Hand-over after the visit to the regional civil protection agency

Their search teams go on foot and want to see over the next ridge before sending people. They will tender for a small fixed-wing micro air vehicle, battery-powered and launched by hand: 300 a year, and the lowest compliant bid wins.

What they asked for:
- Everything goes into one rucksack pocket of 520 x 350 x 120 mm. Flying mass is at most 500 g.
- It goes together in the field without tools, and can't be put together wrongly.
- 45 minutes in the air. Their chargers take 11.1 V packs, and their energy plan allows 24 W in the cruise.
- 40 km/h for looking, 65 km/h for getting home against the wind.
- Control and picture out to 5 km in line of sight.
- A colour picture ahead, and another to the left while circling. One at a time is enough.
- It lands on grass or gravel, with no strip. The acceptance test puts 23 N upward under the tail end. A nose-first arrival at 2 m/s must leave it fit to fly.
- Light rain, in flight and on the ground.
- The operator must be able to make it dead by hand without reaching near the propeller.

Price: we need to build it for €1,800, with no more than €40,000 of tooling in the first year. The agency will buy spares from the same contract, so what breaks should come off separately.

Our side: we are a small shop for foam mouldings and light instrument parts. We have no lay-up room and nobody who laminates, and final assembly is two fitters at a bench.

## Design

**What the numbers ask for**

At the 500 g limit the weight is 4.9 N. At 40 km/h the dynamic pressure is 76 Pa, and I don't want a lift coefficient above about 0.66. That gives 4.9 / (76 x 0.66) = 0.098 m² of wing. Endurance takes 24 W x 0.75 h = 18 Wh.

I design for 450 g. A nose-first arrival at 2 m/s, stopped in 10 mm, is 0.45 x 2² / (2 x 0.01) = 90 N. For gusts and rough launches I take five times the weight. Positions below are y, measured aft; the wing root's leading edge is at y = 5.

**One pocket, one wing, two joints**

A wing with a separate tailplane has at most 190 mm of tail arm in a 350 mm pocket. At a tail volume of 0.4 it needs 0.4 x 0.098 x 0.136 / 0.19 = 0.028 m² of tailplane, over a quarter of the wing. A flying wing with a reflexed section needs none.

A one-piece wing stops at 520 mm. At 500 g and 40 km/h its induced drag is about 0.47 N, against 0.24 N at 720 mm. At 40% drive efficiency that difference costs 6 W of the 24. So the centre wing is 468 mm wide, and two swept tips plug on.

Each tip slides on with a 4 mm carbon joiner, engaged 109 mm in the spar. Pulled at the far corner, 106 mm off the joiner's axis, it jams at the start only above a friction coefficient of 109 / (2 x 106) = 0.51. Two magnet pairs hold it with some 15 N. The locating pins stand at y = 75.5 on the left and 80 on the right, so the tips can't be swapped.

**Keeping the balance point forward**

I estimate the neutral point at y = 82 and aim to balance at 75, a margin of 5% of the mean chord. That settles three things.

- The propeller pulls. A 26 g motor behind the trailing edge, 230 mm further aft, would move the balance by 26 x 230 / 450 = 13 mm, nearly twice the margin.
- The batteries lie in the wing, centred near y = 64. In the pod behind the cameras, near y = 110, their 141 g would move it 14 mm aft.
- The foam must come out at 100 kg/m³. Denser foam makes the aircraft tail-heavy, so mouldings are weighed.

**Carbon where foam is too soft**

The main spar is a 5 x 4 mm carbon tube. Half the lift at five times the weight is 11 N, centred about 160 mm out: 1.76 N m over 7.2 mm³ is 244 MPa.

Two solid 4 mm carbon longerons tie nose, electronics tray, spar and tail together. The nose arrival, taken on the front rim of the nose, gives 90 N x 76 mm = 6.8 N m where they leave the nose root. Over 12.6 mm³ that is 540 MPa, against about 930 MPa that I allow. Taken on the end of the motor's shaft, 90 mm away, it is 640 MPa. Tubes of 4 x 3 mm would save 4 g together, but over their 8.6 mm³ it would be 940 MPa. The tail test gives 23 N x 100 mm = 2.3 N m at the spar, or 180 MPa. A nylon saddle passes this from each longeron to the spar.

**A nose that cools its motor**

The motor is an 18 mm brushless outrunner of 2,700 rpm per volt, driving a 97 x 60 mm propeller directly. It gives 3.5 N mm per ampere, so 5.8 A makes 0.02 N m at 25,000 rpm. Pitch speed is then 25 m/s, or 90 km/h, which leaves pull at 65 km/h. I estimate 2.8 N of thrust at launch.

The motor stands on a web in an aluminium tube, bell forward, so its leads go aft past nothing that turns. Tube and slipstream take its heat; nylon would hold it in. Ram air enters the perforated face, passes motor, speed controller and boards, and leaves by slots under the tail. On the ground, full throttle is limited to half a minute.

**Three small servos**

At 65 km/h the pressure is 200 Pa. An elevon of 121 x 22 mm needs at most 200 x 0.00266 x 0.011 = 0.006 N m. The fin turns as a whole: 200 x 0.0073 x 0.8 = 1.2 N, acting 16 mm behind its post, is 0.02 N m. One servo type serves all three, good for 0.025 N m continuously and 0.07 at stall. The fin is the tight case.

Elevon servos work through 8 mm arms and horns and a 1 mm steel rod under the wing. Each elevon's nose is a carbon tube turning on steel pins. The fin servo turns its post directly. The post's hub runs in a bush in the deck, which takes the side load off the servo.

**Cameras, batteries and leads**

A gimbal would add drives, mass and cost. Two fixed board cameras, 35° down ahead and 45° down to the left, give both views, and a small board switches between them.

Six cells of 3.7 V and 1 Ah hold 22.2 Wh; the flight uses 81%. They form two like packs of 11.1 V, which hook into docks in the belly and latch. The latch overlaps by 2.1 mm, and by an estimated 1.2 mm at worst tolerance. An overlap of 1.1 mm could shrink to 0.2 mm, and a falling pack could hurt someone. The latch's bow is 66 mm long, so that the thumb needs only about 7 N: 2.5 N to bend it and 4.5 N to stretch it between its ends. An ideal diode per pack keeps one from charging the other. An 8 A fuse guards the motor.

Leads and the pitot hose run in belly grooves under a film. Data and video aerials sit at opposite wing joints. Boards are varnished, and a 3 mm hole drains the pod. The main switch is in the tail's right flank, at y = 205.

**Making 300 a year without lay-up**

A laminated skin would be stiffer, but we can't make one at this price. Wing, tips and fin are self-skinned foam from four moulds, with bores drilled afterwards. Elevons are sliced from foam sheet.

Eleven nylon shapes, pod and tail among them, at some €5,000 per injection tool would cost €55,000. They are printed in PA12 powder, which allows posts, eyes and undercuts; close bores are drilled or reamed. Ribs, horns, films and hatches are laser-cut. The nose's tube and sleeve are turned.

**Assembly and service**

Spar, docks, video aerial, the data aerial's jack and leads go into the wing first, then film, data aerial, ribs, radio hatches and elevons. Nose root, tray and saddles follow, and the longerons slide through them. Then come nose, boards, tail, pod and propeller. Four screws and one plug free the pod; with it off, two screws and the motor's three leads free the nose. Elevon servos are bedded in silicone, which must be cut to change them.

**Check against the brief**

- Pocket: met. The centre section is 468 x 310 x 88 mm with the propeller turned level; tips and fin lie on top of the wing, which makes about 62 + 15 + 14 + 8 = 99 mm of the 120.
- 500 g: met at 450 g, by a sum of parts and leads; to be weighed.
- No tools, no wrong assembly: met, by the offset pins, the fin's key and the packs' latches.
- 11.1 V: met. 45 minutes, 24 W, 40 to 65 km/h, the launch by hand and 5 km: to be tested.
- Both views, and a stop away from the propeller: met; the switch is 270 mm behind it.
- 23 N under the tail: the longerons hold; shell and glue lines are to be tested.
- Nose-first at 2 m/s: to be tested. The longerons reach what I allow only at 130 N on the shaft's end, but the nylon nose root has a thin margin: it is estimated to yield near 95 N, against 90 N at 450 g. The 500 g limit would give 100 N, so the root's 1 mm wall must be thickened. The motor's 3 mm shaft takes 90 N x 20.6 mm over 2.65 mm³, or 700 MPa, at its front bearing; a steel that bears this has to be specified.
- Rain: to be tested; the servos have no stated protection against water. Their cases need sealing, or we choose a type rated for rain.
- Spares: missed in part. Tips, fin, pod, nose and packs come off separately, but the nose root and the upper half of the tail are glued in. As the longerons are bonded through both, I ask the agency: will it take the centre wing with them as one spare? If not, both need joints that come apart, which the model doesn't have.
- €1,800 and €40,000: not costed. Moulded foam, printed nylon and fixed cameras serve them. Parts, the four moulds and the two fitters' hours at 300 a year must be added up before we bid.

Landing on grass is to be tested. Landing on gravel is missed: the pod's floor is only 3 mm below the propeller's lowest reach, so a blade stopped upright may strike gravel. Most stones are taller than that, so the propeller must be a folding one, whose blades give way aft. The model doesn't have it. Still to be worked out are pivots far enough apart for the blades to lie back along the 25 mm nose, and their hold at 25,000 rpm; the thrust is to be measured.

Before release the folding propeller must be drawn and tried, the nose root thickened, the shaft's steel and the servos' sealing specified, the latch loaded at worst tolerance, the aircraft weighed and balanced again, and the spares settled with the agency.

design.py (build123d, millimetres) builds the pieces and their assembly, and ends with product, the parts list, where each made piece names the folder of its shop programs. Its other words: bodies: what moves as one, the first standing still; joins: how the copies of a body hold; joints: a tree, each at 0 in the pose drawn; stops: copies that meet at the end of a range; loops: pins that close a linkage; cables: drawn only; order: each copy with the way it comes from, and how far; show: about six seconds of the product at work; yearly: how many are made in a year; spec: the ratings, loads, sizes and flows of such a product; drives: what moves each axis; balances: it walks, flies, swims or balances. Part 1 of 3:

FILE: design.py
"""Micro air vehicle: a foam flying wing with two elevons, an all-moving fin, a tractor propeller and a camera pod.

Airframe coordinates: x toward the left tip, y aft, z up from the chord plane.
"""
import functools
import math
from bisect import bisect
from itertools import accumulate, pairwise

from build123d import *


FOAM_DENSITY = 0.1  # g/cm3, of wing, tips and fin as moulded; denser foam makes the aircraft tail-heavy
SPAN = 720
JOINT = 234  # from the centre line to the seam of each tip
SHEET = 1  # laminate of ribs and horns
ROOT_NOSE, JOINT_NOSE, TIP_NOSE = 5, 64.5, 134  # leading edge
ROOT_TAIL, JOINT_TAIL, TIP_TAIL = 179, 189.5, 230  # trailing edge
CREST, TIP_CREST = 0.085, 7  # upper surface: a share of the chord, and mm at the tip
TIP_RISE = 2.5  # of the leading edge at the tip
TIP_ROUND = 6
UPPER = [(0, 0.5), (0.1, 1.45), (0.35, 1.35), (0.55, 0.5), (0.8, 0.05)]  # poles of the reflexed upper surface: (chord, crest)
CROWN = [0, 0.05, 0, 0.3, 0.08]  # what the low crown over the centre adds to them
CROWN_FLAT, CROWN_HALF = 20, 50
BELLY = 3.5  # flat underside below the chord plane
NOSE_RUN, TAIL_RUN = 7, 10  # where the flat begins and ends
EDGE = 1.6  # thickness of the trailing edge
BLISTER_AT, BLISTER = (-168, 122, 6), (13, 5.5, 3.6)  # fairing on the right wing, and its half axes
BEACON_AT, BEACON_D = (210, 61.5, 2.2), 8  # knob on the left leading edge
LAMP_Y, LAMP_D, LAMP_TOP, LAMP_L = 37, 5, 15.7, 24  # light pipe of the power lamp
DRAFT = 1
BREAK, LEAD_CHAMFER = 0.3, 0.4  # edges and ends of turned pieces
PLAY, PRINT_PLAY = 0.05, 0.3  # of machined slip fits, and beside sintered faces

# ---- Inside the wing: what is heavy lies as far forward as it can, to bring the balance point to y = 75, ahead of the neutral point at y = 82
SPAR_Y, SPAR_Z, SPAR_D = 124, 0.8, 5
JOINER_D, JOINER_BORE, JOINER_IN, JOINER_OUT = 4, 3, 110, 40  # long in the spar, so that a tip pulled by its end doesn't jam
PIN_Y, PIN_Z, PIN_D, PIN_L, PIN_IN = {1: 75.5, -1: 80}, 1, 2, 16, 9  # locating pins: each tip goes home on its own side only
MAGNETS, MAGNET_D, MAGNET_T = [(104, 3.4), (136, 0.9)], 6, 2  # a pair on each side of the joiner; they hold a tip with some 15 N
LONGERON_X, LONGERON_Z, LONGERON_FALL, LONGERON_NOSE = 7.5, 0.5, 3, -18  # at the nose's seam, their slope, and their front end
LONGERON_D, LONGERON_L, EYE_D = 4, 198, 5.8  # solid, for a nose-first arrival on the motor's shaft
GROOVE_BACK, GROOVE_W, GROOVE_TOP, GROOVE_OUT = 76, 5.2, 3.2, 132  # cable groove behind the batteries
GROOVE_BEND, WAY_W = (146, 108), 3.6  # where it turns forward to radio and pitot tube, and its width from there on
STRIP, STRIP_X = (102, 5, 1), 81  # carbon front spar that closes the groove
BAY, BAY_TOP = [(14, 24), (22, 32), (25, 44), (25, 118)], 5  # avionics bay, left half
GPS_Y, GPS = 54, (18, 18, 6)
RADIO_X, RADIO_BACK, RADIO, RADIO_FORWARD = 182, 30, (30, 20, 4), 5
RADIO_BAY, HATCH, HATCH_EAR = (33, 33, 5), (37, 37, 0.5), 21.5  # each radio sits on a metal hatch, which sheds its heat
HARD_D, HARD_H, INSERT_D, INSERT_L = 7, 6, 3, 4  # hard points
FILM, FILM_BACK, FILM_IN = 0.1, 132, 27  # wear film on the belly
GLUE = 0.1  # bond line
M2_CLEAR, M2_SINK = 2.2, 4.5  # hole and countersink for ISO 10642 M2
SMALL_THREAD, SMALL_CORE = 1.6, 1.25  # M1.6, and its tapping drill

# ---- Batteries: two like packs hook into docks in the belly, swing up on to blade contacts and click shut
CELL, CELL_GAP, CELL_TAPE, CELL_TAB = (30, 48, 7), 0.5, 4, 8  # pouch cell 703048
GUARD = (88, 3.6, 1.6)  # protection board, on the cells' sealed edges
PACK_X, PACK_BACK, PACK, PACK_WALL, LID = 88.5, 36.5, (94, 50.5, 8.9), 0.9, 0.3  # the cells have 1 mm to swell in
APRON, APRON_H = 4.5, 4.5  # behind the cells, for latch and socket
TONGUE_X, TONGUE, CATCH_Z = 28, (12, 2.2, 1.2), 2.4
LATCH_X, LATCH_L, LATCH_T, BARB, THUMB = -10, 66, 1.3, (10, 2.7), (12, 2.5)  # a bow that the thumb pushes forward with about 7 N
DOCK_GAP, DOCK_SWING, DOCK_RAIL, DOCK_SIDE, DOCK_H = 0.4, 0.6, 2.2, 1, 3.4
DOCK_LEDGE = (38, 1)  # what the rear rail gains in depth behind the latch, so that the barb holds at worst tolerance
CONTACT, BLADE_BASE, CONTACT_BLADE, CONTACT_PITCH = (11, APRON, 5.5), (11, 6.2, 1.9), (0.6, 2.8, 3.6), 2.5  # blade connector, two blades a pole
CONTACT_TAIL = (3, 0.4)  # its two solder tails reach through the pack's wall to the protection board

# ---- Nose: painted aluminium, which passes the motor's heat to the slipstream
NOSE_Y, NOSE_Z, DROOP = -8, 1, 12
TUBE_D, TUBE_L, TUBE_BORE = 25, 35, 22
SLEEVE_L, SLEEVE_D, SLEEVE_FLAT, SLEEVE_ROUND = 16, 23, 4, 0.8
LAP, LAP_D, LAP_PITCH, LAP_PLAIN = 6, 23, 0.5, 1.5  # the sleeve screws on the tube, M23 x 0.5
PLUG_L, ROOT_WALL, SPIGOT_D, SPIGOT_L = 19.5, 1, 14, 26  # nylon root between tube and wing
NOSE_SCREWS, NOSE_HEAD_R, NOSE_RIB = (8, 16), 12.3, (5.6, 4.6)  # two screws underneath hold the tube on its root
MOTOR_BORE, FACE_T, FACE_BORE, LIP, LIP_BORE = 21, 1.2, 7, 0.8, 19.6
VENT_D, VENT_R, VENTS = 2.8, 8, 8
INNER_VENT_D, INNER_VENT_R, INNER_VENTS = 2, 5.4, 4
# The motor stands on a web in the tube with its bell forward, so that its leads leave aft and pass nothing that turns
WEB_Z, WEB_T, WEB_ARM, WINDOW_R, WINDOW_ROUND = 24, 2.5, 4.2, (4.5, 10.2), 2
MOTOR_R, MOTOR_PILOT = 6, 7  # three M2 screws on a circle of 12 round the motor's spigot
MOTOR_D, MOTOR_L, STATOR_D, STATOR_L = 18, 24, 14, 16  # outrunner 1416
SHAFT_D, SHAFT_L, SHAFT_THREAD, SHAFT_PITCH = 3, 17.5, 6, 0.5  # the locknut clamps propeller and hub to the bell
HUB_D, HUB_L, HUB_GAP, HUB_NECK = 8, 5, 0.5, 6
PROP_HUB_D, PROP_HUB_L = 9.4, 4.5
# blade: radius, leading and trailing edge, thickness, pitch angle
BLADE = [(3, 1.8, -1.6, 2, 47), (9, 6, -3, 1.8, 40), (16.5, 8, -4.3, 1.4, 31), (24, 9.2, -4.2, 1.2, 22), (32.5, 9.5, -3.4, 1, 17), (40, 8.6, -2.6, 0.8, 14), (45, 4.8, -1.9, 0.7, 13), (48.5, 0, -1.6, 0.4, 12)]
# fairing of the tube, and hull: y, half width, bottom, top, fullness above and below
FAIRING = [(NOSE_Y, 12.5, -11.8, 13.8, 2, 2), (-3, 12.6, -11, 14.6, 2, 2), (2, 13.2, -10.4, 15.1, 2, 2), (6, 15.3, -9.8, 15.4, 2, 1.9), (10, 19, -9.5, 15.4, 1.8, 1.7), (16, 22, -9, 15.4, 1.7, 1.6), (23, 23.5, -8.4, 15.2, 1.6, 1.5), (32, 20, -2.5, 14.4, 1.8, 1.8), (42, 14, -1.5, 13, 2, 2)]

CHINE = -13  # widest line of the hull, and the seam of the tail
HULL_NOSE, HULL_TAIL = 5, 238
BROW_Z, POD_SEAM = -15.5, (0.5, 0.3)  # underside of the round nose over the front window, and the seam that runs aft from it
HULL = [(18, 15, -21, 3, 3.5, 2.4), (26, 20.5, -35, 3, 4, 2.8), (36, 25.5, -50, 3, 5, 3), (52, 30.5, -60, 3, 5, 3.3), (75, 33, -62, 3, 5, 3.5), (105, 32, -60, 3, 5, 3.8),
        (130, 26, -40, 4, 6, 3.4), (155, 24.5, -26.5, 3.8, 9, 3), (180, 22, -24.5, 2.4, 9, 3), (205, 17.5, -24.5, 0.8, 7, 3), (224, 14, -24.5, 0.5, 4, 2.8)]
WALL, TAIL_WALL = 1.1, 0.9
POD_END, POD_GAP, DECK_Y, SEAM = 130, 0.5, 154, 0.2
POD_EARS, EAR_T = [(30, 37), (34.5, 112)], 1.8
DRAIN_Y, DRAIN_D = 85, 3  # in the pod's floor, for the rain that the cooling air brings in
FRONT_EYE, FRONT_DIP, FRONT_WINDOW = (0, 29.5, -37), 35, (15, 23, 4)
SIDE_EYE, SIDE_DIP, SIDE_WINDOW_D = (22.5, 88, -53), 45, 16
PANE = 1
CAMERA, CAMERA_HOLES, CAMERA_BACK = (26, 16, 1), 10.5, 14  # board camera with an M8 x 0.5 lens
POST_D, PILOT_D, PILOT_L = 4.8, 1.8, 5  # posts for 2.2 mm tapping screws
KEEL_SCREWS, KEEL_BOSS_D = (146, 184), 7.2
OUTLET_Y, OUTLET, OUTLET_PITCH = 165, (16, 2.5), 6  # cooling air
BULKHEADS, BULKHEAD_T, EYE_L = (134, 175), 1, 5  # in the deck, for the longerons
# Static pressure is taken on both flanks, behind the wing's suction; rain that enters runs back out, as the tee lies higher
PORT_AT, PORT_D, PORT_T, PORT_BORE, TEE_AT = (191, -9.5), 5, 1.5, 1.2, (0, 190.5, -6.5)
NIPPLE_D, NIPPLE_L, TEE_D, TEE_ARM = 2.2, 4, 3, 5  # for the hoses
SWITCH_AT, SWITCH, SWITCH_LEVER, SWITCH_TRAVEL = (205, -8), (8.6, 4.4, 4.5), (2, 1.5, 2), 2  # main switch in the right flank, out of the propeller's reach; aft is off
SWITCH_PINS, SWITCH_PIN_L = (-2, 0, 2), 3.2

# ---- Elevons and their linkage; u runs outboard along a hinge line, v aft of it
SWEEP = 2.4
HINGE_Y, HINGE_Z = 158, 0.6
ELEVON_IN, ELEVON_OUT, ELEVON_CHORD, ELEVON_D, ELEVON_EDGE = 30, 151, 22, 4, 1.2
HINGE_GAP, END_GAP = 0.4, 0.5
HINGE_TUBE_BORE, COVE_V, TAPER_V = 3, 1.3, 7  # a carbon tube is the elevon's nose; where the foam begins, and its taper
HINGE_BUSH_L, HINGE_PIN_D, HINGE_PIN_L = 10, 1.5, 10  # a bush in each end of that tube, and the pin in the outer one
PIVOT_L, PIVOT_HEAD, PIVOT_BOSS, PIVOT_BORE = 12, (2.6, 0.6), 7.2, 1.55  # loose pin in the deck, on which the tube's inner end turns
FINGER = (1.6, 4)  # on the keel, keeps that pin in
PEG_V, PEG_L = 7, 6  # a second pin keys the horn
LUG_L, LUG_T, LUG_DROP, LUG_BORE = 14, 2, 1.8, 1.6
LUG_TONGUE, LUG_TOP = (10, 3.3), -0.6  # locates the lug in a slot of the wing
HORN_TOP = 3
CRANK = 8  # servo arm and horn alike, both pointing down
ROD_D, ROD_BORE, ROD_BEND, ROD_STEP, ROD_TAIL = 1, 1.1, 1.5, 4.2, 3.5  # a Z-bend at each end
SERVO_U, SERVO_V = 23.5, -17  # top of the case, on the output's axis
SERVO, SERVO_END = (16, 8.2, 19), 4.1  # case, and its nearer end from the axis
SERVO_LEAD, SERVO_EAR_BORE = 3, 2  # where the lead leaves the far end, above the bottom; holes of the ears
SERVO_EAR, SERVO_EAR_T, SERVO_EAR_DOWN, SERVO_HOLE = 3.5, 1, 5, 2
COLLAR_D, COLLAR_H, SPLINE_D, SPLINE_H, SPLINE_TEETH, SPLINE_TOOTH = 5.6, 2, 3.6, 4, 20, 0.2  # 20-tooth servo spline
ARM_T = 1
ARM_SLOT = 7  # width of the slot round the hub of a servo's arm
SWING, SWING_TOP = (3, 13), -0.5  # pocket from below that arm and horn swing in
LEAD_WINDOW = (6.6, 4)  # in the deck's step, for each servo's lead and plug

# ---- Fin: sections from (y, z) at the nose to (y, z) at the tail, and thickness
POST_Y, FIN_Z = 214, 4.4
FIN = [((-29, 0), (64, 0), 7.5), ((18, 79), (95.5, 90), 7)]
FIN_CAP = [((20, 82), (96.2, 92), 6.9), ((22.5, 85), (96.6, 94), 6.5), ((26.5, 88), (96.4, 96), 5.4), ((32, 90), (95, 97), 3.4)]
FIN_CROP = ((12, 0), (68, 12))  # the root is cut away along this line
FIN_EDGE, FIN_BLUNT = 2, 4.5  # trailing edge, and lower front corner
FIN_BOSS_D, FIN_GAP = 10.4, 0.5  # on the deck
FIN_HUB_D, FIN_HUB_L, FIN_POST_D, FIN_POST_L, FIN_SCREW_DOWN = 8, 7, 3, 21.5, 2.7  # the post stays on the servo
FIN_KEY_D, FIN_KEY_L, FIN_KEY_Y = 1, 6, 2.9  # a pin in its hub: the fin goes home in one position only
FIN_RING, FIN_RING_Z, FIN_RING_GROOVE = (1.5, 1), 19.5, 1.3  # an O-ring near its tip clicks out over the socket's end, and draws the fin down
FIN_SOCKET_D, FIN_SOCKET_L, FIN_SOCKET_BORE, FIN_SOCKET_SINK = 5, 19.9, 3.05, 3.85
FIN_LOBE_D, FIN_LOBE_L = 2.8, 5  # on the socket, round the key's hole
FIN_BUSH_D, FIN_PAD, KEY_HOLE = 8.1, 14, 2.8  # the boss's bore, the solid length of deck under it, and the way in for a key
FIN_SERVO_Z = -3.2

# ---- Pitot tube and aerial
PITOT_X, PITOT_Z, PITOT_D, PITOT_WALL, PITOT_OUT = -150, -0.5, 2, 0.3, 31.5
PITOT_L, PITOT_STUB_L, PITOT_IN = 26.5, 12, 10.5  # two tubes, with rubber between them that folds under a knock
BALL_D, BALL_OUT, BALL_BORE, NECK_D, NECK_IN = 11.4, 7.5, 1.8, 3.6, 5
HOSE_D, AIR_D = 2.5, 1
AERIAL_AT, AERIAL_DIP, AERIAL_D, AERIAL_L, AERIAL_IN = (230, 112), 49, 0.8, 33, 1
AERIAL_BASE, AERIAL_BASE_AFT = (5.8, 10, 7), 1.5
JACK, JACK_IN, JACK_BORE, FERRULE = 3.6, 4.4, 2.4, (2, 4)  # right-angle MMCX jack
AERIAL_PLUG_D, AERIAL_PLUG_OUT = 3.4, 3  # MMCX plug on the whip
SHEATH_D, SHEATH_L, SHEATH_WALL = 2.6, 34, 0.25  # quarter-wave sleeve on the coax's screen: the whip's counterpoise
VIDEO_AERIAL_D, COAX_D, COAX_X, COAX_PLUG = 3, 1.1, 9, (2, 2.5)

# ---- Boards: size, mounting holes, and sockets as (x, y, angle, ways); two ways is an XT30
BOARD_T, BOARD_ROUND, BOARD_HOLE, BOARD_Z, TRAY_T, TRAY_RAIL = 1, 2, 2.5, -9.5, 1, 6
POWER_Y, POWER, POWER_HOLES = 52.5, (42, 37), [(x, y) for x in (-17.8, 17.8) for y in (-15.3, 15.3)]
POWER_SOCKETS = {"left pack": (-17.3, 6.3, -90, 2), "right pack": (17.3, 6.3, -90, 2), "motor": (0, 13.8, 0, "motor"), "link": (17.7, -6.2, -90, 8), "switch": (-17.7, -6.2, 90, 3)}
ESC_AT, ESC, ESC_ROWS = (0, -0.5), (11, 19, 4), 16  # speed controller, pinned to the board's back in the cooling air
PILOT_Y, PILOT, PILOT_HOLES = 94, (42, 44), [(x, y) for x in (-17.8, 17.8) for y in (-18.8, 18.8)]
PILOT_SOCKETS = {"link": (-4, -18.5, 0, 8), "radio": (-17.5, -10, 90, 4), "pod": (-17.5, 0, 90, 4), "gps": (-17.5, 10, 90, 4), "video": (17.5, 10, -90, 4),
                 "left servo": (-9, 18.5, 180, 3), "fin servo": (0, 18.5, 180, 3), "right servo": (9, 18.5, 180, 3)}
BARO_AT, CAP, CAP_WALL, CAP_PORT = (5.6, 12.3), (7.6, 5.4, 2.8), 0.8, 2.1  # barometer, and the cap that puts it on the static line
SENSOR_AT, SENSOR, SENSOR_PORT = (14, -7), (7, 10.8, 3.5), (2.2, 4.5, 2.4)  # airspeed sensor and its two ports
VIDEO_AT, VIDEO, VIDEO_HOLES = (-10, 84, -50), (34, 16), [(-13.8, 0), (13.8, 0)]
VIDEO_SOCKETS = {"front": (-4, -4.5, 180, 3), "side": (4, -4.5, 180, 3), "link": (-5, 4.5, 0, 4)}
XT30, NANO_FIT = (10.2, 5.2, 9, 6), (8.4, 5, 9.9, 7.5)  # socket, and what the plug adds
SH_PITCH, SH_DEEP, SH_H, SH_PLUG_H = 1, 2.9, 4.3, 2  # JST SH
CORE_D, POWER_CORE_D = 0.8, 1.5  # AWG 28 and AWG 20

ELEVON_POSE, FIN_POSE, PROP_POSE = {1: 11, -1: -3}, -6, 11
ELEVON_THROW, FIN_THROW = 40, 20
FLOOR = -min(row[2] for row in HULL)

SIDES = (1, -1)
UP = (Align.CENTER, Align.CENTER, Align.MIN)
DOWN = (Align.CENTER, Align.CENTER, Align.MAX)
FLIP = Rot(0, 180, 0)
LE_SWEEP = math.degrees(math.atan2(JOINT_NOSE - ROOT_NOSE, JOINT))
FACE_D = MOTOR_BORE - GLUE
FACE_Z = TUBE_L + SLEEVE_L - LIP - FACE_T
HUB_Z = TUBE_L + SLEEVE_L + HUB_GAP
HUB_NECK_L = HUB_Z - WEB_Z - MOTOR_L
MOTOR_SCREWS = [Rot(0, 0, 30 + 120 * k) * Pos(MOTOR_R, 0) for k in range(3)]
PACK_TAIL = PACK[1] / 2 + APRON
CONTACT_X, TAIL_Z = CELL[0] + CELL_GAP, PACK_WALL + CELL[2] / 2 + GUARD[2] - CONTACT_TAIL[1] / 2
DOCK_FRONT, DOCK_BACK = -PACK[1] / 2 - DOCK_GAP, PACK_TAIL + DOCK_SWING  # its opening
DOCK_TOP = PACK[2] + LID + 0.2
HORN_U = ELEVON_IN - SHEET / 2
LUG_U = ELEVON_OUT + END_GAP + LUG_T / 2
ARM_TOP = COLLAR_H + SPLINE_H + 0.5
SERVO_HOLES = (-SERVO_END - SERVO_HOLE, SERVO[0] - SERVO_END + SERVO_HOLE)
VENT_ANGLE = 180 / VENTS


def mix(a, b, t):
    return a + (b - a) * t


def nose_at(x):
    return mix(ROOT_NOSE, JOINT_NOSE, abs(x) / JOINT)


def tail_at(x):
    return mix(ROOT_TAIL, JOINT_TAIL, abs(x) / JOINT)


def facing(origin, way, x_dir=(1, 0, 0)):
    """A place whose z points along way."""
    return Plane(origin, x_dir=x_dir, z_dir=way).location


def dipped(origin, dip):
    """A place whose z points forward, dip degrees below the level."""
    return Pos(*origin) * Rot(90 + dip, 0, 0)


def outboard(side):
    """Turns z outboard and x aft."""
    return facing((0, 0, 0), (side, 0, 0), (0, 1, 0))


def hinge(side, u, v=0, angle=0):
    """A place on an elevon's hinge line or on its servo's axis, turned trailing edge up."""
    return Pos(0, HINGE_Y, HINGE_Z) * Rot(0, 0, side * SWEEP) * Pos(side * u, v, 0) * Rot(angle, 0, 0)


def behind_nose(x, back, z):
    """A place behind the leading edge, with its x along that edge."""
    return Pos(x, nose_at(x) + back, z) * Rot(0, 0, math.copysign(LE_SWEEP, x))


def pack_place(side):
    """The underside of a pack, below the middle of its cells, which lie level with the belly."""
    return behind_nose(side * PACK_X, PACK_BACK, -BELLY - PACK_WALL)


def radio_place(side):
    """The middle of a radio's hatch, on the belly."""
    return behind_nose(side * RADIO_X, RADIO_BACK, -BELLY)


def longeron(side, y):
    """A place on a longeron's axis: its z points aft."""
    return Pos(side * LONGERON_X, y, LONGERON_Z - (y - NOSE_Y) * math.tan(math.radians(LONGERON_FALL))) * Rot(-90 - LONGERON_FALL, 0, 0)


def flank(side, y, z):
    """A place on the tail's flank: its z points out, and its x aft."""
    (y0, half0, *_), (y1, half1, *_) = next(pair for pair in pairwise(HULL) if pair[1][0] >= y)
    return facing((side * mix(half0, half1, (y - y0) / (y1 - y0)), y, z), (side * (y1 - y0), half0 - half1, 0), (side * (half1 - half0), y1 - y0, 0))


NOSE = dipped((0, NOSE_Y, NOSE_Z), DROOP)
PITOT = dipped((PITOT_X, nose_at(PITOT_X), PITOT_Z), DROOP)
RADIO_TAIL = (radio_place(1) * Pos(2 - RADIO_BAY[0] / 2, RADIO_BAY[1] / 2 - 2, BELLY)).position  # where a radio's lead leaves its bay
AERIAL = dipped((*AERIAL_AT, -BELLY), AERIAL_DIP)
JACK_AT = (AERIAL * Pos(0, 0, -JACK_IN)).position
SHEATH_X = AERIAL_AT[0] - AERIAL_BASE[0] / 2 - GLUE  # its outer end
COAX_WAY = [(186.5, 97), (185.5, 110), (188, JACK_AT.Y), (SHEATH_X, JACK_AT.Y)]
EYES = [dipped(FRONT_EYE, FRONT_DIP), facing(SIDE_EYE, (math.cos(math.radians(SIDE_DIP)), 0, -math.sin(math.radians(SIDE_DIP))), (0, 1, 0))]
FIN_SERVO = Pos(0, POST_Y, FIN_SERVO_Z) * Rot(0, 0, -90)
POWER_PLACE, PILOT_PLACE, VIDEO_PLACE = Pos(0, POWER_Y, BOARD_Z) * FLIP, Pos(0, PILOT_Y, BOARD_Z) * FLIP, Pos(*VIDEO_AT) * Rot(0, 0, 90)
BOARD_HOLES = [place * Pos(*at) for place, holes in ((POWER_PLACE, POWER_HOLES), (PILOT_PLACE, PILOT_HOLES)) for at in holes]
POD_POINTS = [Pos(side * x, y, -BELLY) for x, y in POD_EARS for side in SIDES]
HATCH_POINTS = [radio_place(side) * Pos(end * HATCH_EAR, 0) for side in SIDES for end in SIDES]
PORTS = [flank(side, *PORT_AT) for side in SIDES]
SWITCH_PLACE = flank(-1, *SWITCH_AT) * Pos(0, 0, -TAIL_WALL - SWITCH[2])


# ---------------------------------------------------------------- outer bodies

def aerofoil(plane, nose, tail, crest, rise=0, fat=1, crown=0):
    """The reflexed section with its flat underside. rise lifts the nose, fat thins it toward a tip."""
    chord, low, lip = tail - nose, -BELLY * fat, EDGE / 2 * (1 + fat) / 2
    upper = [(nose, 0), *[(nose + f * chord, (h + crown * c) * crest * fat) for (f, h), c in zip(UPPER, CROWN)], (tail, lip)]
    rear = [(tail, -lip), (tail - TAIL_RUN / 3, low), (tail - TAIL_RUN, low)]
    front = [(nose + NOSE_RUN, low), (nose, low), (nose, 0)]
    upper, rear, front = ([(y, z + rise * (tail - y) / chord) for y, z in poles] for poles in (upper, rear, front))
    with BuildSketch(plane) as sketch:
        with BuildLine():
            Bezier(*upper)
            Line(upper[-1], rear[0])
            Bezier(*rear)
            Line(rear[-1], front[0])
            Bezier(*front)
        make_face()
    return sketch.sketch


def station(x, plane=None):
    """The centre wing's section at x."""
    t = min(max((CROWN_HALF - abs(x)) / (CROWN_HALF - CROWN_FLAT), 0), 1)
    nose, tail = nose_at(x or CROWN_FLAT / 4), tail_at(x or CROWN_FLAT / 4)
    return aerofoil(plane or Plane.YZ.offset(x), nose, tail, CREST * (tail - nose), crown=t * t * (3 - 2 * t))


def tip_station(x, back=0, fat=1):
    """The left tip's section at x."""
    t = (x - JOINT - SHEET) / (SPAN / 2 - JOINT - SHEET)
    crest = mix(CREST * (JOINT_TAIL - JOINT_NOSE), TIP_CREST, t)
    return aerofoil(Plane.YZ.offset(x), mix(JOINT_NOSE, TIP_NOSE, t) + back, mix(JOINT_TAIL, TIP_TAIL, t) - 2 * back, crest, TIP_RISE * t, fat)


def oval(y, half, bottom, top, above, below, mid):
    """A section across y, widest at mid. Fullness 2 is an ellipse, 6 nearly square."""
    edges = []
    for high, power in ((top - mid, above), (bottom - mid, below)):
        turns = [k * math.pi / 400 for k in range(401)]
        fine = [Vector(half * math.copysign(abs(math.cos(t)) ** (2 / power), math.cos(t)), y, mid + high * round(math.sin(t), 12) ** (2 / power)) for t in turns]
        run = [0, *accumulate((b - a).length for a, b in zip(fine, fine[1:]))]
        spots = [(bisect(run, s := run[-1] * k / 16) - 1, s) for k in range(1, 16)]
        points = [fine[0], *(mix(fine[i], fine[i + 1], (s - run[i]) / (run[i + 1] - run[i])) for i, s in spots), fine[-1]]
        ways = [Vector(0, 0, math.copysign(run[-1] / 16, way * high)) for way in SIDES]
        edges.append(Edge.make_spline(points, ways, parameters=list(range(17)), scale=False))
    return Wire(edges)


def even(rows, count):
    """Rows at even steps, on curves that pass through the given ones and never overshoot them."""
    steps = [math.hypot(b[0] - a[0], max(abs(v - u) for u, v in zip(a[1:4], b[1:4]))) for a, b in zip(rows, rows[1:])]
    rates = [[(v - u) / h for u, v in zip(a, b)] for a, b, h in zip(rows, rows[1:], steps)]
    slopes = [rates[0], *([2 * p * q / (p + q) if p * q > 0 else 0 for p, q in zip(a, b)] for a, b in zip(rates, rates[1:])), rates[-1]]
    out = []
    for i in range(count):
        s, k = i * sum(steps) / (count - 1), 0
        while k < len(steps) - 1 and s > steps[k]:
            s, k = s - steps[k], k + 1
        t, h = s / steps[k], steps[k]
        out.append([(1 + 2 * t) * (1 - t) ** 2 * a + t * (1 - t) ** 2 * h * p + t * t * (3 - 2 * t) * b + t * t * (t - 1) * h * q for a, b, p, q in zip(rows[k], rows[k + 1], slopes[k], slopes[k + 1])])
    return out


def dome(tip, row):
    """Rows that close the hull from row to its tip."""
    y, half, bottom, top, above, below = row
    return [(mix(y, tip, math.sqrt(1 - f * f)), half * f, mix(CHINE, bottom, f), mix(CHINE, top, f), mix(2, above, f), mix(2, below, f)) for f in (0.15, 0.3, 0.5, 0.7, 0.85)]


def hull_rows():
    return dome(HULL_NOSE, HULL[0]) + HULL + dome(HULL_TAIL, HULL[-1])[::-1]


@functools.cache
def hull(wall=0):
    """Pod and tail as one body; with wall, the room inside it."""
    rows = hull_rows()
    if wall:
        fine, rows = even(rows, 900), []
        for y, *_, above, below in fine[::6]:
            near = [(r, math.sqrt(wall**2 - (r[0] - y) ** 2)) for r in fine if abs(r[0] - y) < wall]
            if HULL_NOSE + 1.3 * wall < y < HULL_TAIL - 1.3 * wall:
                rows.append((y, min(r[1] - s for r, s in near), max(r[2] + s for r, s in near), min(r[3] - s for r, s in near), above, below))
    return Solid.make_loft([oval(*row, CHINE) for row in even(rows, 46)])


@functools.cache
def fairing():
    """Blends the nose tube into the wing."""
    return Solid.make_loft([oval(*row, NOSE_Z) for row in even(FAIRING, 16)])


@functools.cache
def wing_body():
    """The centre wing without its pockets."""
    with BuildPart() as wing:
        loft([station(x) for x in range(-CROWN_HALF, CROWN_HALF + 1, CROWN_FLAT // 2)])
        for side in SIDES:
            loft([station(side * CROWN_HALF), station(side * (JOINT - SHEET))], ruled=True)
        add(fairing())
        with Locations(Pos(*BLISTER_AT) * Rot(-5, 0, 30)):
            add(scale(Solid.make_sphere(1).rotate(Axis.X, 90), BLISTER, mode=Mode.PRIVATE))
        with Locations(Pos(*BEACON_AT) * Rot(0, 90, 0) * Rot(0, 0, 45)):
            Sphere(BEACON_D / 2)
        with BuildSketch():  # room for the elevons and the tail
            with Locations(Pos(0, HINGE_Y) * Rot(0, 0, SWEEP) * Pos(ELEVON_IN, -ELEVON_D / 2 - HINGE_GAP)):
                Rectangle(LUG_U + LUG_T / 2 - ELEVON_IN, 2 * ELEVON_CHORD, align=Align.MIN)
            with Locations((0, DECK_Y)):
                Rectangle(ELEVON_IN + END_GAP, 2 * ELEVON_CHORD, align=Align.MIN)
            mirror(about=Plane.YZ)
        extrude(amount=TUBE_D, both=True, mode=Mode.SUBTRACT)
    return wing.part


@functools.cache
def tip_body():
    """The left tip without its holes."""
    start = SPAN / 2 - TIP_ROUND
    with BuildPart() as tip:
        loft([tip_station(JOINT + SHEET), tip_station(start)], ruled=True)
        turns = [math.radians(a) for a in range(0, 76, 15)]
        loft([tip_station(start + TIP_ROUND * math.sin(a) / math.sin(turns[-1]), TIP_ROUND * (1 - math.cos(a)), math.cos(a)) for a in turns])
    return tip.part


def fin_section(nose, tail, thick):
    """A symmetric section between two points of the fin's middle plane."""
    nose, tail = Vector(0, *nose), Vector(0, *tail)
    flanks = [[mix(nose, tail, f) + Vector(side * w, 0, 0) for f, w in ((0, 0), (0, 0.45 * thick), (0.2, 0.62 * thick), (0.85, 0.55 * thick), (1, FIN_EDGE / 2))] for side in SIDES]
    return Face(Wire([*(Edge.make_bezier(*poles) for poles in flanks), Edge.make_line(flanks[0][-1], flanks[1][-1])]))


@functools.cache
def fin_body():
    """The fin without its holes."""
    (y0, z0), (y1, z1) = FIN_CROP
    with BuildPart() as fin:
        loft([fin_section(*row) for row in FIN], ruled=True)
        loft([fin_section(*row) for row in [FIN[-1], *FIN_CAP]])
        with BuildSketch(Plane.YZ):
            Polygon((2 * y0 - y1, 2 * z0 - z1), (2 * y1 - y0, 2 * z0 - z1), (2 * y1 - y0, 2 * z1 - z0), align=None)
            with Locations(FIN[0][0]):  # blunts the lower front corner
                Rectangle(FIN_BLUNT, FIN_BLUNT, rotation=20)
        extrude(amount=FIN_HUB_D, both=True, mode=Mode.SUBTRACT)
    return fin.part


# ---------------------------------------------------------------- wing

def drilled(place, d, depth):
    """What a twist drill takes out below place, its point included."""
    with BuildPart() as hole:
        with BuildSketch(Plane.XZ):
            Polygon((0, d), (0, -depth - 0.3 * d), (d / 2, -depth), (d / 2, d), align=None)
        revolve(axis=Axis.Z)
    return place * hole.part


def channel(a, b, width):
    """A slot in plan from a to b."""
    a, b = Vector(*a), Vector(*b)
    with BuildSketch() as slot:
        SlotCenterPoint((a + b) / 2, b, width)
    return slot.sketch


def servo_outline(play=0):
    """A servo's case and ears seen from its flat side: x along the case, y along the output."""
    with BuildSketch() as outline:
        with Locations((SERVO[0] / 2 - SERVO_END, -SERVO[2] / 2)):
            Rectangle(SERVO[0] + 2 * play, SERVO[2] + 2 * play)
        with Locations((SERVO[0] / 2 - SERVO_END, -SERVO_EAR_DOWN - SERVO_EAR_T / 2)):
            Rectangle(SERVO[0] + 2 * (SERVO_EAR + play), SERVO_EAR_T + 4 * play)
    return outline.sketch


@functools.cache
def servo_pockets():
    """Both elevon servos' rooms, right through the wing, with the slots for their arms' hubs."""
    lying = Pos(0, HINGE_Y) * Rot(0, 0, SWEEP) * Pos(SERVO_U, SERVO_V) * Rot(0, 0, -90) * FLIP
    outline = lying * servo_outline(GLUE)
    with BuildPart() as pockets:
        with BuildSketch():
            add(outline)
            with Locations(Pos(0, HINGE_Y) * Rot(0, 0, SWEEP) * Pos(SERVO_U, SERVO_V - ARM_SLOT / 2)):
                Rectangle(ARM_TOP + 1.7, ARM_SLOT, align=Align.MIN)
            with Locations(Pos(0, HINGE_Y) * Rot(0, 0, SWEEP) * Pos(SERVO_U - SERVO[2] - GLUE, SERVO_V)):
                Rectangle(SERVO[2] + 2 * GLUE, -SERVO_V, align=Align.MIN)
            mirror(about=Plane.YZ)
        extrude(amount=TUBE_D / 2, both=True)
    return pockets.part


def dock_outline(grown=0):
    with BuildSketch() as outline:
        with Locations((0, (DOCK_FRONT + DOCK_BACK) / 2)):
            RectangleRounded(PACK[0] + 2 * (DOCK_GAP + DOCK_SIDE + grown), DOCK_BACK - DOCK_FRONT + 2 * (DOCK_RAIL + grown), 3 + grown)
        with Locations((0, DOCK_BACK)):
            Rectangle(DOCK_LEDGE[0] + 2 * grown, DOCK_RAIL + DOCK_LEDGE[1] + grown, align=(Align.CENTER, Align.MIN))
    return outline.sketch


def dock_opening():
    with BuildSketch() as opening:
        with Locations((0, (DOCK_FRONT + DOCK_BACK) / 2)):
            RectangleRounded(PACK[0] + 2 * DOCK_GAP, DOCK_BACK - DOCK_FRONT, 1.5)
    return opening.sketch


def hatch_outline(grown=0):
    with BuildSketch() as outline:
        RectangleRounded(HATCH[0] + 2 * grown, HATCH[1] + 2 * grown, 4 + grown)
        SlotCenterToCenter(2 * HATCH_EAR, HARD_D + 2 * grown)
    return outline.sketch


def in_plan(place):
    """The same place, brought to z = 0."""
    return Pos(0, 0, -place.position.Z) * place


@functools.cache
def wing_pockets():
    """All that is sunk into the centre wing from below."""
    floor = Plane.XY.offset(-BELLY - 7)
    groove = lambda x: (x, nose_at(x) + GROOVE_BACK)
    packs, opening, rebate = [in_plan(pack_place(side)) for side in SIDES], dock_opening(), dock_outline(GLUE)
    cuts = [channel(groove(BAY[-1][0] - 3), groove(GROOVE_OUT), GROOVE_W), *(channel(a, b, WAY_W) for a, b in pairwise([groove(GROOVE_OUT), GROOVE_BEND, RADIO_TAIL]))]
    coax = [channel(a, b, WAY_W) for a, b in pairwise(COAX_WAY)]
    hose = [channel(a, b, WAY_W) for a, b in pairwise([(PITOT_X, nose_at(PITOT_X) + NOSE_RUN + 3), (PITOT_X, GROOVE_BEND[1] - 10), (-GROOVE_BEND[0], GROOVE_BEND[1])])]
    with BuildPart() as pockets:
        with BuildSketch(floor) as bay:
            Polygon(*BAY, *[(-x, y) for x, y in BAY[::-1]], align=None)
            fillet(bay.vertices(), 3)
        extrude(amount=BAY_TOP - floor.origin.Z)
        with BuildSketch(Plane.XY.offset(BAY_TOP)):
            with Locations((0, GPS_Y)):
                RectangleRounded(GPS[0] + 2, GPS[1] + 2, 2)
        extrude(amount=GPS[2] / 2, taper=DRAFT)
        with BuildSketch(floor):  # batteries, and the ways from their contacts to the groove
            with Locations(*packs):
                add(opening)
            with Locations(*[place * Pos(CONTACT_X, DOCK_BACK + 3) for place in packs]):
                RectangleRounded(CONTACT[0] + 8, 11, 2)
        extrude(amount=DOCK_TOP - PACK_WALL - BELLY - floor.origin.Z)
        with BuildSketch(floor):  # their docks
            with Locations(*packs):
                add(rebate)
        extrude(amount=DOCK_H - BELLY - floor.origin.Z)
        with BuildSketch(floor):  # radios
            with Locations(*[in_plan(radio_place(side)) for side in SIDES]):
                RectangleRounded(*RADIO_BAY[:2], 2)
        extrude(amount=RADIO_BAY[2] - BELLY - floor.origin.Z)
        with BuildSketch(floor):  # cable ways
            add(cuts)
            mirror(about=Plane.YZ)
            add(hose)
        extrude(amount=GROOVE_TOP - floor.origin.Z)
        with BuildSketch(floor):  # aerials and their leads
            add(coax)
            mirror(about=Plane.YZ)
        extrude(amount=JACK_AT.Z + VIDEO_AERIAL_D / 2 - floor.origin.Z)
        with BuildSketch(floor):  # tongues of the hinge lugs
            with Locations(in_plan(hinge(1, LUG_U + LUG_T / 2, -LUG_TONGUE[0] - GLUE))):
                Rectangle(LUG_T + GLUE, LUG_TONGUE[0], align=(Align.MAX, Align.MIN))
            mirror(about=Plane.YZ)
        extrude(amount=HINGE_Z + LUG_TOP - floor.origin.Z)
        with BuildSketch(floor):  # swing of the servos' arms, and on aft of it, of the horns
            with Locations(Pos(0, HINGE_Y) * Rot(0, 0, SWEEP) * Pos(HORN_U, SERVO_V - SWING[1] / 2)):
                Rectangle(SWING[0], SWING[1] / 2 - SERVO_V - ELEVON_D / 2, align=(Align.CENTER, Align.MIN))
            mirror(about=Plane.YZ)
        extrude(amount=SWING_TOP - floor.origin.Z)
        with BuildSketch(Plane.YZ):  # main spar
            with Locations((SPAR_Y, SPAR_Z - 3)):
                SlotCenterToCenter(6, SPAR_D + GLUE, rotation=90)
        extrude(amount=JOINT + 2, both=True)
        with Locations(*[place * Pos(0, 0, HARD_H) for place in POD_POINTS + HATCH_POINTS]):
            Cylinder(HARD_D / 2 + GLUE, 2 * HARD_H, align=DOWN)
        with Locations((AERIAL_AT[0] + 1, AERIAL_AT[1] + AERIAL_BASE_AFT, AERIAL_BASE[2] - BELLY)):
            Box(AERIAL_BASE[0] + 2 + 2 * GLUE, AERIAL_BASE[1] + 2 * GLUE, 2 * AERIAL_BASE[2], align=DOWN)
    return pockets.part


# drilled after moulding: place (z out of the hole), diameter, depth
WING_HOLES = [*[(longeron(side, NOSE_Y) * FLIP, LONGERON_D + GLUE, BAY[0][1] - NOSE_Y + 1) for side in SIDES],
              (dipped((0, NOSE_Y, NOSE_Z), 0), SPIGOT_D, BAY[0][1] - NOSE_Y + 1), (Pos(0, LAMP_Y, LAMP_TOP), LAMP_D + GLUE, LAMP_TOP - BAY_TOP + 1), (PITOT, NECK_D + GLUE, PITOT_IN - 1),
              *[(Pos(side * (JOINT - SHEET), PIN_Y[side], PIN_Z) * outboard(side), PIN_D + GLUE, PIN_L - PIN_IN) for side in SIDES],
              *[(Pos(side * (JOINT - SHEET), *at) * outboard(side), MAGNET_D + GLUE, MAGNET_T - SHEET + GLUE) for side in SIDES for at in MAGNETS]]


def tip_holes(side):
    holes = [(SPAR_Y, SPAR_Z, JOINER_D + GLUE, JOINER_OUT - SHEET), (PIN_Y[side], PIN_Z, PIN_D + GLUE, PIN_IN), *[(*at, MAGNET_D + GLUE, MAGNET_T - SHEET + GLUE) for at in MAGNETS]]
    return [(Pos(side * (JOINT + SHEET), y, z) * outboard(-side), d, depth) for y, z, d, depth in holes]


def make_centre_wing():
    cuts = [wing_pockets(), servo_pockets(), *(drilled(*hole) for hole in WING_HOLES)]
    body = wing_body()
    with BuildPart() as wing:
        add(body)
        for cut in cuts:
            add(cut, mode=Mode.SUBTRACT)
    return wing.part


def make_left_tip():
    body, holes = tip_body(), [drilled(*hole) for hole in tip_holes(1)]
    with BuildPart() as tip:
        add(body)
        add(holes, mode=Mode.SUBTRACT)
    return tip.part


def make_right_tip():
    body, holes = mirror(tip_body(), Plane.YZ), [drilled(*hole) for hole in tip_holes(-1)]
    with BuildPart() as tip:
        add(body)
        add(holes, mode=Mode.SUBTRACT)
    return tip.part


def joint_rib(side):
    """Faces the foam on each side of a wing joint."""
    section = station(JOINT, Plane.XY)
    with BuildPart() as rib:
        with BuildSketch():
            add(section)
            for y, z, d in [(SPAR_Y, SPAR_Z, JOINER_D), (PIN_Y[side], PIN_Z, PIN_D), *[(*at, MAGNET_D) for at in MAGNETS]]:
                with Locations((y, z)):
                    Circle(d / 2 + GLUE, mode=Mode.SUBTRACT)
        extrude(amount=SHEET / 2, both=True)
    return rib.part


def make_joint_rib():
    return joint_rib(1)


def make_right_joint_rib():
    return joint_rib(-1)


def make_belly_film():
    """Covers the grooves of one half of the centre wing."""
    front = lambda x: (x, nose_at(x) + NOSE_RUN + 0.5)
    corner, rim = (pack_place(1) * Pos(PACK[0] / 2, -PACK[1] / 2)).position, [(half + 1, y) for y, half, *_ in HULL[4:6]]
    dock, hatch = in_plan(pack_place(1)) * dock_outline(), in_plan(radio_place(1)) * hatch_outline(PRINT_PLAY)
    with BuildPart() as film:
        with BuildSketch():
            Polygon((corner.X - 3, corner.Y + 6), front(corner.X - 1), front(JOINT - SHEET), (JOINT - SHEET, FILM_BACK), (FILM_IN, FILM_BACK), *rim[::-1], (rim[0][0] + 6, rim[0][1]), align=None)
            add([dock, hatch], mode=Mode.SUBTRACT)
            with Locations(*POD_EARS):
                SlotCenterToCenter(4, HARD_D + 2, mode=Mode.SUBTRACT)
            with Locations((AERIAL_AT[0] + 2, AERIAL_AT[1])):
                SlotCenterToCenter(4, 6, mode=Mode.SUBTRACT)
        extrude(amount=FILM / 2, both=True)
    return film.part


def make_hard_point():
    with BuildPart() as point:
        Cylinder(HARD_D / 2, HARD_H, align=UP)
        chamfer(point.edges().sort_by(Axis.Z)[-1], 0.5)
        Cylinder(INSERT_D / 2, HARD_H, align=UP, mode=Mode.SUBTRACT)
    return point.part


def make_light_pipe():
    with BuildPart() as pipe:
        Cylinder(LAMP_D / 2, LAMP_L, align=UP)
    return pipe.part


def make_radio_hatch():
    outline = hatch_outline()
    with BuildPart() as hatch:
        with BuildSketch():
            add(outline)
            with GridLocations(2 * HATCH_EAR, 0, 2, 1):
                Circle(BOARD_HOLE / 2, mode=Mode.SUBTRACT)
        extrude(amount=-HATCH[2])
    return hatch.part


def make_battery_tray():
    """Two tongues hook into the dock in front; the bow behind carries the barb and the thumb's tab."""
    with BuildPart() as tray:
        with BuildSketch():
            with Locations((0, APRON / 2)):
                RectangleRounded(PACK[0], PACK[1] + APRON, 1.4)
        extrude(amount=APRON_H)
        chamfer(tray.faces().sort_by(Axis.Z)[0].edges(), BREAK)
        with BuildSketch(Plane.XY.offset(APRON_H)):
            RectangleRounded(*PACK[:2], 1.4)
        extrude(amount=PACK[2] - APRON_H)
        with BuildSketch(Plane.XY.offset(PACK_WALL)):  # room for the cells, and a hollow in the apron beside the socket
            RectangleRounded(PACK[0] - 2 * PACK_WALL, PACK[1] - 2 * PACK_WALL, 0.5)
            start, stop = CONTACT_X + CONTACT[0] / 2 + 1.2, PACK[0] / 2 - PACK_WALL
            with Locations((start, PACK[1] / 2)):
                RectangleRounded(stop - start, APRON - PACK_WALL, 0.5, align=Align.MIN)
        extrude(amount=PACK[2], mode=Mode.SUBTRACT)
        with BuildSketch():  # frees the bow, and lets a fingernail in
            with Locations((LATCH_X, (PACK[1] / 2 + PACK_TAIL - LATCH_T) / 2)):
                SlotOverall(LATCH_L, APRON - LATCH_T - GLUE)
        extrude(amount=APRON_H, mode=Mode.SUBTRACT)
        with Locations((CONTACT_X, PACK_TAIL, PACK_WALL)):
            Box(CONTACT[0] + PRINT_PLAY, CONTACT[1], CONTACT[2], align=(Align.CENTER, Align.MAX, Align.MIN), mode=Mode.SUBTRACT)
        with Locations((CONTACT_X, PACK[1] / 2, TAIL_Z)):
            Box(CONTACT[0] - 2, 3 * PACK_WALL, CONTACT_TAIL[1] + 2 * PRINT_PLAY, mode=Mode.SUBTRACT)
        with BuildSketch(Plane.YZ.offset(LATCH_X)):
            Polygon((PACK_TAIL, CATCH_Z), (PACK_TAIL + BARB[1], CATCH_Z), (PACK_TAIL + BARB[1], CATCH_Z + 0.4), (PACK_TAIL, APRON_H), align=None)
        extrude(amount=BARB[0] / 2, both=True)
        with Locations((LATCH_X, PACK_TAIL, BREAK)):
            Box(THUMB[0], LATCH_T, THUMB[1] + BREAK, align=(Align.CENTER, Align.MAX, Align.MAX))
        with Locations(*[(side * TONGUE_X, -PACK[1] / 2, CATCH_Z) for side in SIDES]):
            Box(*TONGUE, align=(Align.CENTER, Align.MAX, Align.MIN))
        chamfer(tray.faces().filter_by(Axis.Y).group_by(Axis.Y)[0].edges().filter_by(Axis.X), BREAK)
    return tray.part


def make_battery_lid():
    with BuildPart() as lid:
        with BuildSketch():
            RectangleRounded(*PACK[:2], 1.4)
        extrude(amount=LID)
    return lid.part


def make_battery_dock():
    """A frame glued into the belly, in the pack's coordinates; its bracket holds the blades over the pack's socket."""
    outline, opening = dock_outline(), dock_opening()
    with BuildPart() as dock:
        with BuildSketch(Plane.XY.offset(PACK_WALL)):
            add(outline)
            add(opening, mode=Mode.SUBTRACT)
        extrude(amount=DOCK_H)
        with Locations(*[(side * TONGUE_X, DOCK_FRONT, CATCH_Z - GLUE) for side in SIDES], (LATCH_X, DOCK_BACK, CATCH_Z - GLUE)):  # ledges for tongues and barb
            Box(TONGUE[0] + 2, 3 * DOCK_RAIL, DOCK_H, align=UP, mode=Mode.SUBTRACT)
        with Locations((CONTACT_X, DOCK_BACK + DOCK_RAIL, DOCK_TOP)):
            Box(BLADE_BASE[0] + 3, DOCK_RAIL, DOCK_TOP - PACK_WALL, align=(Align.CENTER, Align.MAX, Align.MAX))
            Box(BLADE_BASE[0] + 3, BLADE_BASE[1], PACK_WALL + BLADE_BASE[2], align=(Align.CENTER, Align.MAX, Align.MAX))
        with Locations((CONTACT_X, DOCK_BACK + DOCK_RAIL, DOCK_TOP - PACK_WALL)):
            Box(BLADE_BASE[0] + PRINT_PLAY, BLADE_BASE[1], BLADE_BASE[2] + GLUE, align=(Align.CENTER, Align.MAX, Align.MAX), mode=Mode.SUBTRACT)
    return dock.part


def make_electronics_tray():
    """Glued to the bay's ceiling; the two boards hang on its posts, and the longerons run through its eyes."""
    holes = [(place.position.X, place.position.Y) for place in BOARD_HOLES]
    front, back, half = min(y for _, y in holes), max(y for _, y in holes), max(x for x, _ in holes)
    rails = (front, POWER_Y + POWER[1] / 2, back)
    with BuildPart() as tray:
        with BuildSketch(Plane.XY.offset(BAY_TOP)):
            with Locations((0, (front + back) / 2)):
                RectangleRounded(2 * half + TRAY_RAIL, back - front + TRAY_RAIL, 3)
            for start, stop in pairwise(rails):
                with Locations((0, (start + stop) / 2)):
                    RectangleRounded(2 * half - TRAY_RAIL, stop - start - TRAY_RAIL, 3, mode=Mode.SUBTRACT)
            with Locations((0, LAMP_Y)):
                Circle(LAMP_D / 2 + 1.8)
                Circle(LAMP_D / 2 + PRINT_PLAY, mode=Mode.SUBTRACT)
        extrude(amount=-TRAY_T)
        for y in rails:
            low = longeron(1, y).position.Z
            with BuildSketch(Plane.XZ.offset(-y)):
                with Locations(*[(side * LONGERON_X, low) for side in SIDES]):
                    Circle(EYE_D / 2)
                    Rectangle(EYE_D, BAY_TOP - low, align=(Align.CENTER, Align.MIN))
            extrude(amount=TRAY_RAIL / 4, both=True)
        with Locations(*[longeron(side, NOSE_Y) for side in SIDES]):
            Cylinder(LONGERON_D / 2 + GLUE, LONGERON_L, align=UP, mode=Mode.SUBTRACT)
        with Locations(*[(x, y, BOARD_Z) for x, y in holes]):
            Cylinder(POST_D / 2, BAY_TOP - BOARD_Z, align=UP)
            Cylinder(PILOT_D / 2, PILOT_L + 1.2, align=UP, mode=Mode.SUBTRACT)
    return tray.part


def make_spar_saddle():
    """Ties a longeron to the main spar above it; origin on the spar's axis."""
    eye = Pos(-LONGERON_X, -SPAR_Y, -SPAR_Z) * longeron(1, SPAR_Y)
    with BuildPart() as saddle:
        with BuildSketch(Plane.XZ):
            with Locations((0, eye.position.Z)):
                Circle(EYE_D / 2)
                Rectangle(EYE_D, -eye.position.Z - SPAR_D / 3, align=(Align.CENTER, Align.MIN))
        extrude(amount=(SPAR_D - GLUE) / 2, both=True)
        with Locations(eye):
            Cylinder(LONGERON_D / 2 + GLUE, 2 * SPAR_D, mode=Mode.SUBTRACT)
        Cylinder((SPAR_D + GLUE) / 2, EYE_D, rotation=(0, 90, 0), mode=Mode.SUBTRACT)
    return saddle.part

def make_pitot_collar():
    """Its bore is stretched over the two tubes."""
    with BuildPart() as collar:
        with Locations((0, 0, BALL_OUT)):
            Sphere(BALL_D / 2)
        with Locations((0, 0, -NECK_IN)):
            Cylinder(NECK_D / 2, NECK_IN + BALL_OUT, align=UP)
        Hole(BALL_BORE / 2)
    return collar.part


def capillary(length):
    with BuildPart() as tube:
        Cylinder(PITOT_D / 2, length, align=UP)
        Hole(PITOT_D / 2 - PITOT_WALL)
    return tube.part


def make_pitot_tube():
    return capillary(PITOT_L)


def make_pitot_stub():
    return capillary(PITOT_STUB_L)


def make_aerial_base():
    """The jack slides in from the inboard side; the whip's plug meets it from below."""
    with BuildPart() as base:
        with Locations((0, AERIAL_BASE_AFT)):
            Box(*AERIAL_BASE, align=UP)
        with Locations(dipped((0, 0, 0), AERIAL_DIP) * Pos(0, 0, -JACK_IN)):
            Cylinder((AERIAL_PLUG_D + PRINT_PLAY) / 2, 2 * JACK_IN, align=UP, mode=Mode.SUBTRACT)
            with Locations((JACK / 2 + GLUE, 0)):
                Box(AERIAL_BASE[0], JACK + PRINT_PLAY, JACK + PRINT_PLAY, align=(Align.MAX, Align.CENTER, Align.CENTER), mode=Mode.SUBTRACT)
    return base.part


def make_aerial_sleeve():
    with BuildPart() as sleeve:
        Cylinder(SHEATH_D / 2, SHEATH_L, align=UP)
        Hole(SHEATH_D / 2 - SHEATH_WALL)
    return sleeve.part


def make_aerial():
    with BuildPart() as aerial:
        Cylinder(AERIAL_D / 2, AERIAL_L, align=UP)
    return aerial.part


# ---------------------------------------------------------------- nose

NOSE_HOLES = [Pos(0, -NOSE_HEAD_R, z) * Rot(90, 0, 0) for z in NOSE_SCREWS]  # z runs out through each screw's head
NOSE_INSERTS = [place * Pos(0, 0, TUBE_BORE / 2 - PRINT_PLAY - NOSE_HEAD_R) for place in NOSE_HOLES]


def make_nose_root():
    """Origin on the root seam; y is the wing's, so that the spigot is level and the plug for the tube droops. The longerons end in its two sockets."""
    axis, root, plug = dipped((0, 0, 0), DROOP), dipped((0, 0, 0), 0), (TUBE_BORE - PRINT_PLAY) / 2
    sockets = [Pos(0, -NOSE_Y, -NOSE_Z) * longeron(side, LONGERON_NOSE) for side in SIDES]
    with BuildPart() as room:
        with Locations(axis):
            Cylinder(plug - ROOT_WALL, 3 * PLUG_L)
            with Locations((0, -plug)):  # rib for the inserts
                Box(NOSE_RIB[0], 2 * NOSE_RIB[1], 3 * PLUG_L, mode=Mode.SUBTRACT)
        split(bisect_by=Plane(root).offset(1.2))
        with Locations(root):
            Cylinder(SPIGOT_D / 2 - ROOT_WALL - GLUE, SPIGOT_L + 1, align=DOWN)
            Cylinder(SPIGOT_D / 2 - ROOT_WALL - GLUE, 2, align=UP)
        with Locations(*[place * Pos(0, 0, -ROOT_WALL) for place in sockets]):
            Cylinder(EYE_D / 2 + GLUE, 2 * SPIGOT_L, align=UP, mode=Mode.SUBTRACT)
    with BuildPart() as nose:
        with Locations(axis):
            Cylinder(plug, 2 * PLUG_L)
        chamfer(nose.edges().filter_by(GeomType.CIRCLE), BREAK)
        split(bisect_by=Plane(root))
        with Locations(root):
            Cylinder(SPIGOT_D / 2 - GLUE, SPIGOT_L, align=DOWN)
        chamfer(nose.faces().sort_by(Axis.Y)[-1].edges(), BREAK)
        add(room.part, mode=Mode.SUBTRACT)
        with Locations(*sockets):
            Cylinder(LONGERON_D / 2 + GLUE, 2 * SPIGOT_L, align=UP, mode=Mode.SUBTRACT)
        with Locations(*[axis * place for place in NOSE_HOLES]):
            Hole(INSERT_D / 2, NOSE_HEAD_R - plug + NOSE_RIB[1] + 0.5)
    return nose.part


def window_path():
    """The centres of the rounds in a window of the motor's web, which opens toward +y."""
    radii = (WINDOW_R[0] + WINDOW_ROUND, WINDOW_R[1] - WINDOW_ROUND)
    inner, outer = (Vector(r, 0).rotate(Axis.Z, 30 + math.degrees(math.asin((WEB_ARM / 2 + WINDOW_ROUND) / r))) for r in radii)
    return radii, [(inner.X, inner.Y), (outer.X, outer.Y), (-outer.X, outer.Y), (-inner.X, inner.Y)]


def make_nose_tube():
    """Its rear end is cut aslant, to lie against the wing. The cooling air and the motor's leads pass the windows of its web; the leads' crimped contacts click into the plug afterwards."""
    (inner, outer), (a, b, c, d) = window_path()
    with BuildSketch() as window:
        with BuildLine():
            Line(a, b)
            ThreePointArc(b, (0, outer), c)
            Line(c, d)
            ThreePointArc(d, (0, inner), a)
        make_face()
        offset(amount=WINDOW_ROUND)
    with BuildPart() as tube:
        Cylinder(TUBE_D / 2, 2 * TUBE_L)
        Cylinder(LAP_D / 2, TUBE_L + LAP, align=UP)
        chamfer(tube.faces().sort_by(Axis.Z)[-1].edges(), LEAD_CHAMFER)
        split(bisect_by=Plane(Rot(-DROOP, 0, 0)))
        with Locations((0, 0, WEB_Z - WEB_T)):
            Cylinder(TUBE_BORE / 2, TUBE_L, align=DOWN, mode=Mode.SUBTRACT)
        with Locations((0, 0, WEB_Z)):
            Cylinder(MOTOR_BORE / 2, TUBE_L, align=UP, mode=Mode.SUBTRACT)
            Hole((MOTOR_PILOT + 2 * PLAY) / 2, WEB_T)
            with Locations(*MOTOR_SCREWS):
                Hole(M2_CLEAR / 2, WEB_T)
        with BuildSketch(Plane.XY.offset(WEB_Z)):
            with PolarLocations(0, len(MOTOR_SCREWS)):
                add(window.sketch)
        extrude(amount=-WEB_T, mode=Mode.SUBTRACT)
        with Locations(*NOSE_HOLES):
            CounterSinkHole(M2_CLEAR / 2, M2_SINK / 2, depth=2, counter_sink_angle=90)
    return tube.part


LAP_CORE = LAP_D - LAP_PITCH
SLEEVE_BORES = [(LAP_D + 2 * PLAY, LAP_PLAIN), (LAP_D, LAP + LAP_PITCH), (LAP_CORE, LAP + 3 * LAP_PITCH), (MOTOR_BORE, SLEEVE_L - LIP), (LIP_BORE, SLEEVE_L)]  # diameter, and depth from the rear


def make_nose_sleeve():
    """It unscrews, with the face that is bonded behind its lip, to let the motor out."""
    shoulder = (SLEEVE_D / 2, SLEEVE_L - SLEEVE_ROUND)
    with BuildPart() as sleeve:
        with BuildSketch(Plane.XZ):
            with BuildLine():
                Polyline((SLEEVE_D / 2 - SLEEVE_ROUND, SLEEVE_L), (0, SLEEVE_L), (0, 0), (TUBE_D / 2, 0), (TUBE_D / 2, SLEEVE_FLAT))
                TangentArc((TUBE_D / 2, SLEEVE_FLAT), shoulder, tangent=(0, 1))
                RadiusArc(shoulder, (SLEEVE_D / 2 - SLEEVE_ROUND, SLEEVE_L), -SLEEVE_ROUND)
            make_face()
        revolve(axis=Axis.Z)
        for d, depth in SLEEVE_BORES:
            Cylinder(d / 2, depth, align=UP, mode=Mode.SUBTRACT)
    return sleeve.part


def make_motor_face():
    with BuildPart() as face:
        with BuildSketch():
            Circle(FACE_D / 2)
            Circle(FACE_BORE / 2, mode=Mode.SUBTRACT)
            with PolarLocations(VENT_R, VENTS, start_angle=VENT_ANGLE):
                Circle(VENT_D / 2, mode=Mode.SUBTRACT)
            with PolarLocations(INNER_VENT_R, INNER_VENTS):
                Circle(INNER_VENT_D / 2, mode=Mode.SUBTRACT)
        extrude(amount=FACE_T)
    return face.part


def make_propeller_hub():
    """Its neck passes the motor face and bears on the bell."""
    with BuildPart() as hub:
        Cylinder(HUB_D / 2, HUB_L, align=UP)
        chamfer(hub.edges().filter_by(GeomType.CIRCLE), BREAK)
        Cylinder(HUB_NECK / 2, HUB_NECK_L, align=DOWN)
        chamfer(hub.faces().sort_by(Axis.Z)[0].edges(), BREAK)
        Hole(SHAFT_D / 2)
    return hub.part


# ---------------------------------------------------------------- pod and tail

def chin(back=0, up=0):
    """What the flat face of the front window takes off the pod, below its round nose."""
    with BuildPart() as cut:
        with Locations((0, 0, BROW_Z + up)):
            Box(100, POD_END, 100, align=DOWN)
        split(bisect_by=Plane(EYES[0]).offset(-back))
    return cut.part


def pod_seam():
    """A fine groove along each flank, level with the underside of the nose."""
    rows = [row for row in even(hull_rows(), 46) if HULL[0][0] - 6 < row[0] < POD_END + 10]
    floor = [(half * (1 - ((CHINE - BROW_Z) / (CHINE - bottom)) ** below) ** (1 / below) - POD_SEAM[1], y) for y, half, bottom, _, _, below in rows]
    with BuildPart() as seam:
        with BuildSketch(Plane.XY.offset(BROW_Z - GLUE)):
            with BuildLine():
                Spline(*floor)
                Polyline(floor[-1], (50, floor[-1][1]), (50, floor[0][1]), floor[0])
            make_face()
            mirror(about=Plane.YZ)
        extrude(amount=POD_SEAM[0], dir=(0, 0, 1))
    return seam.part
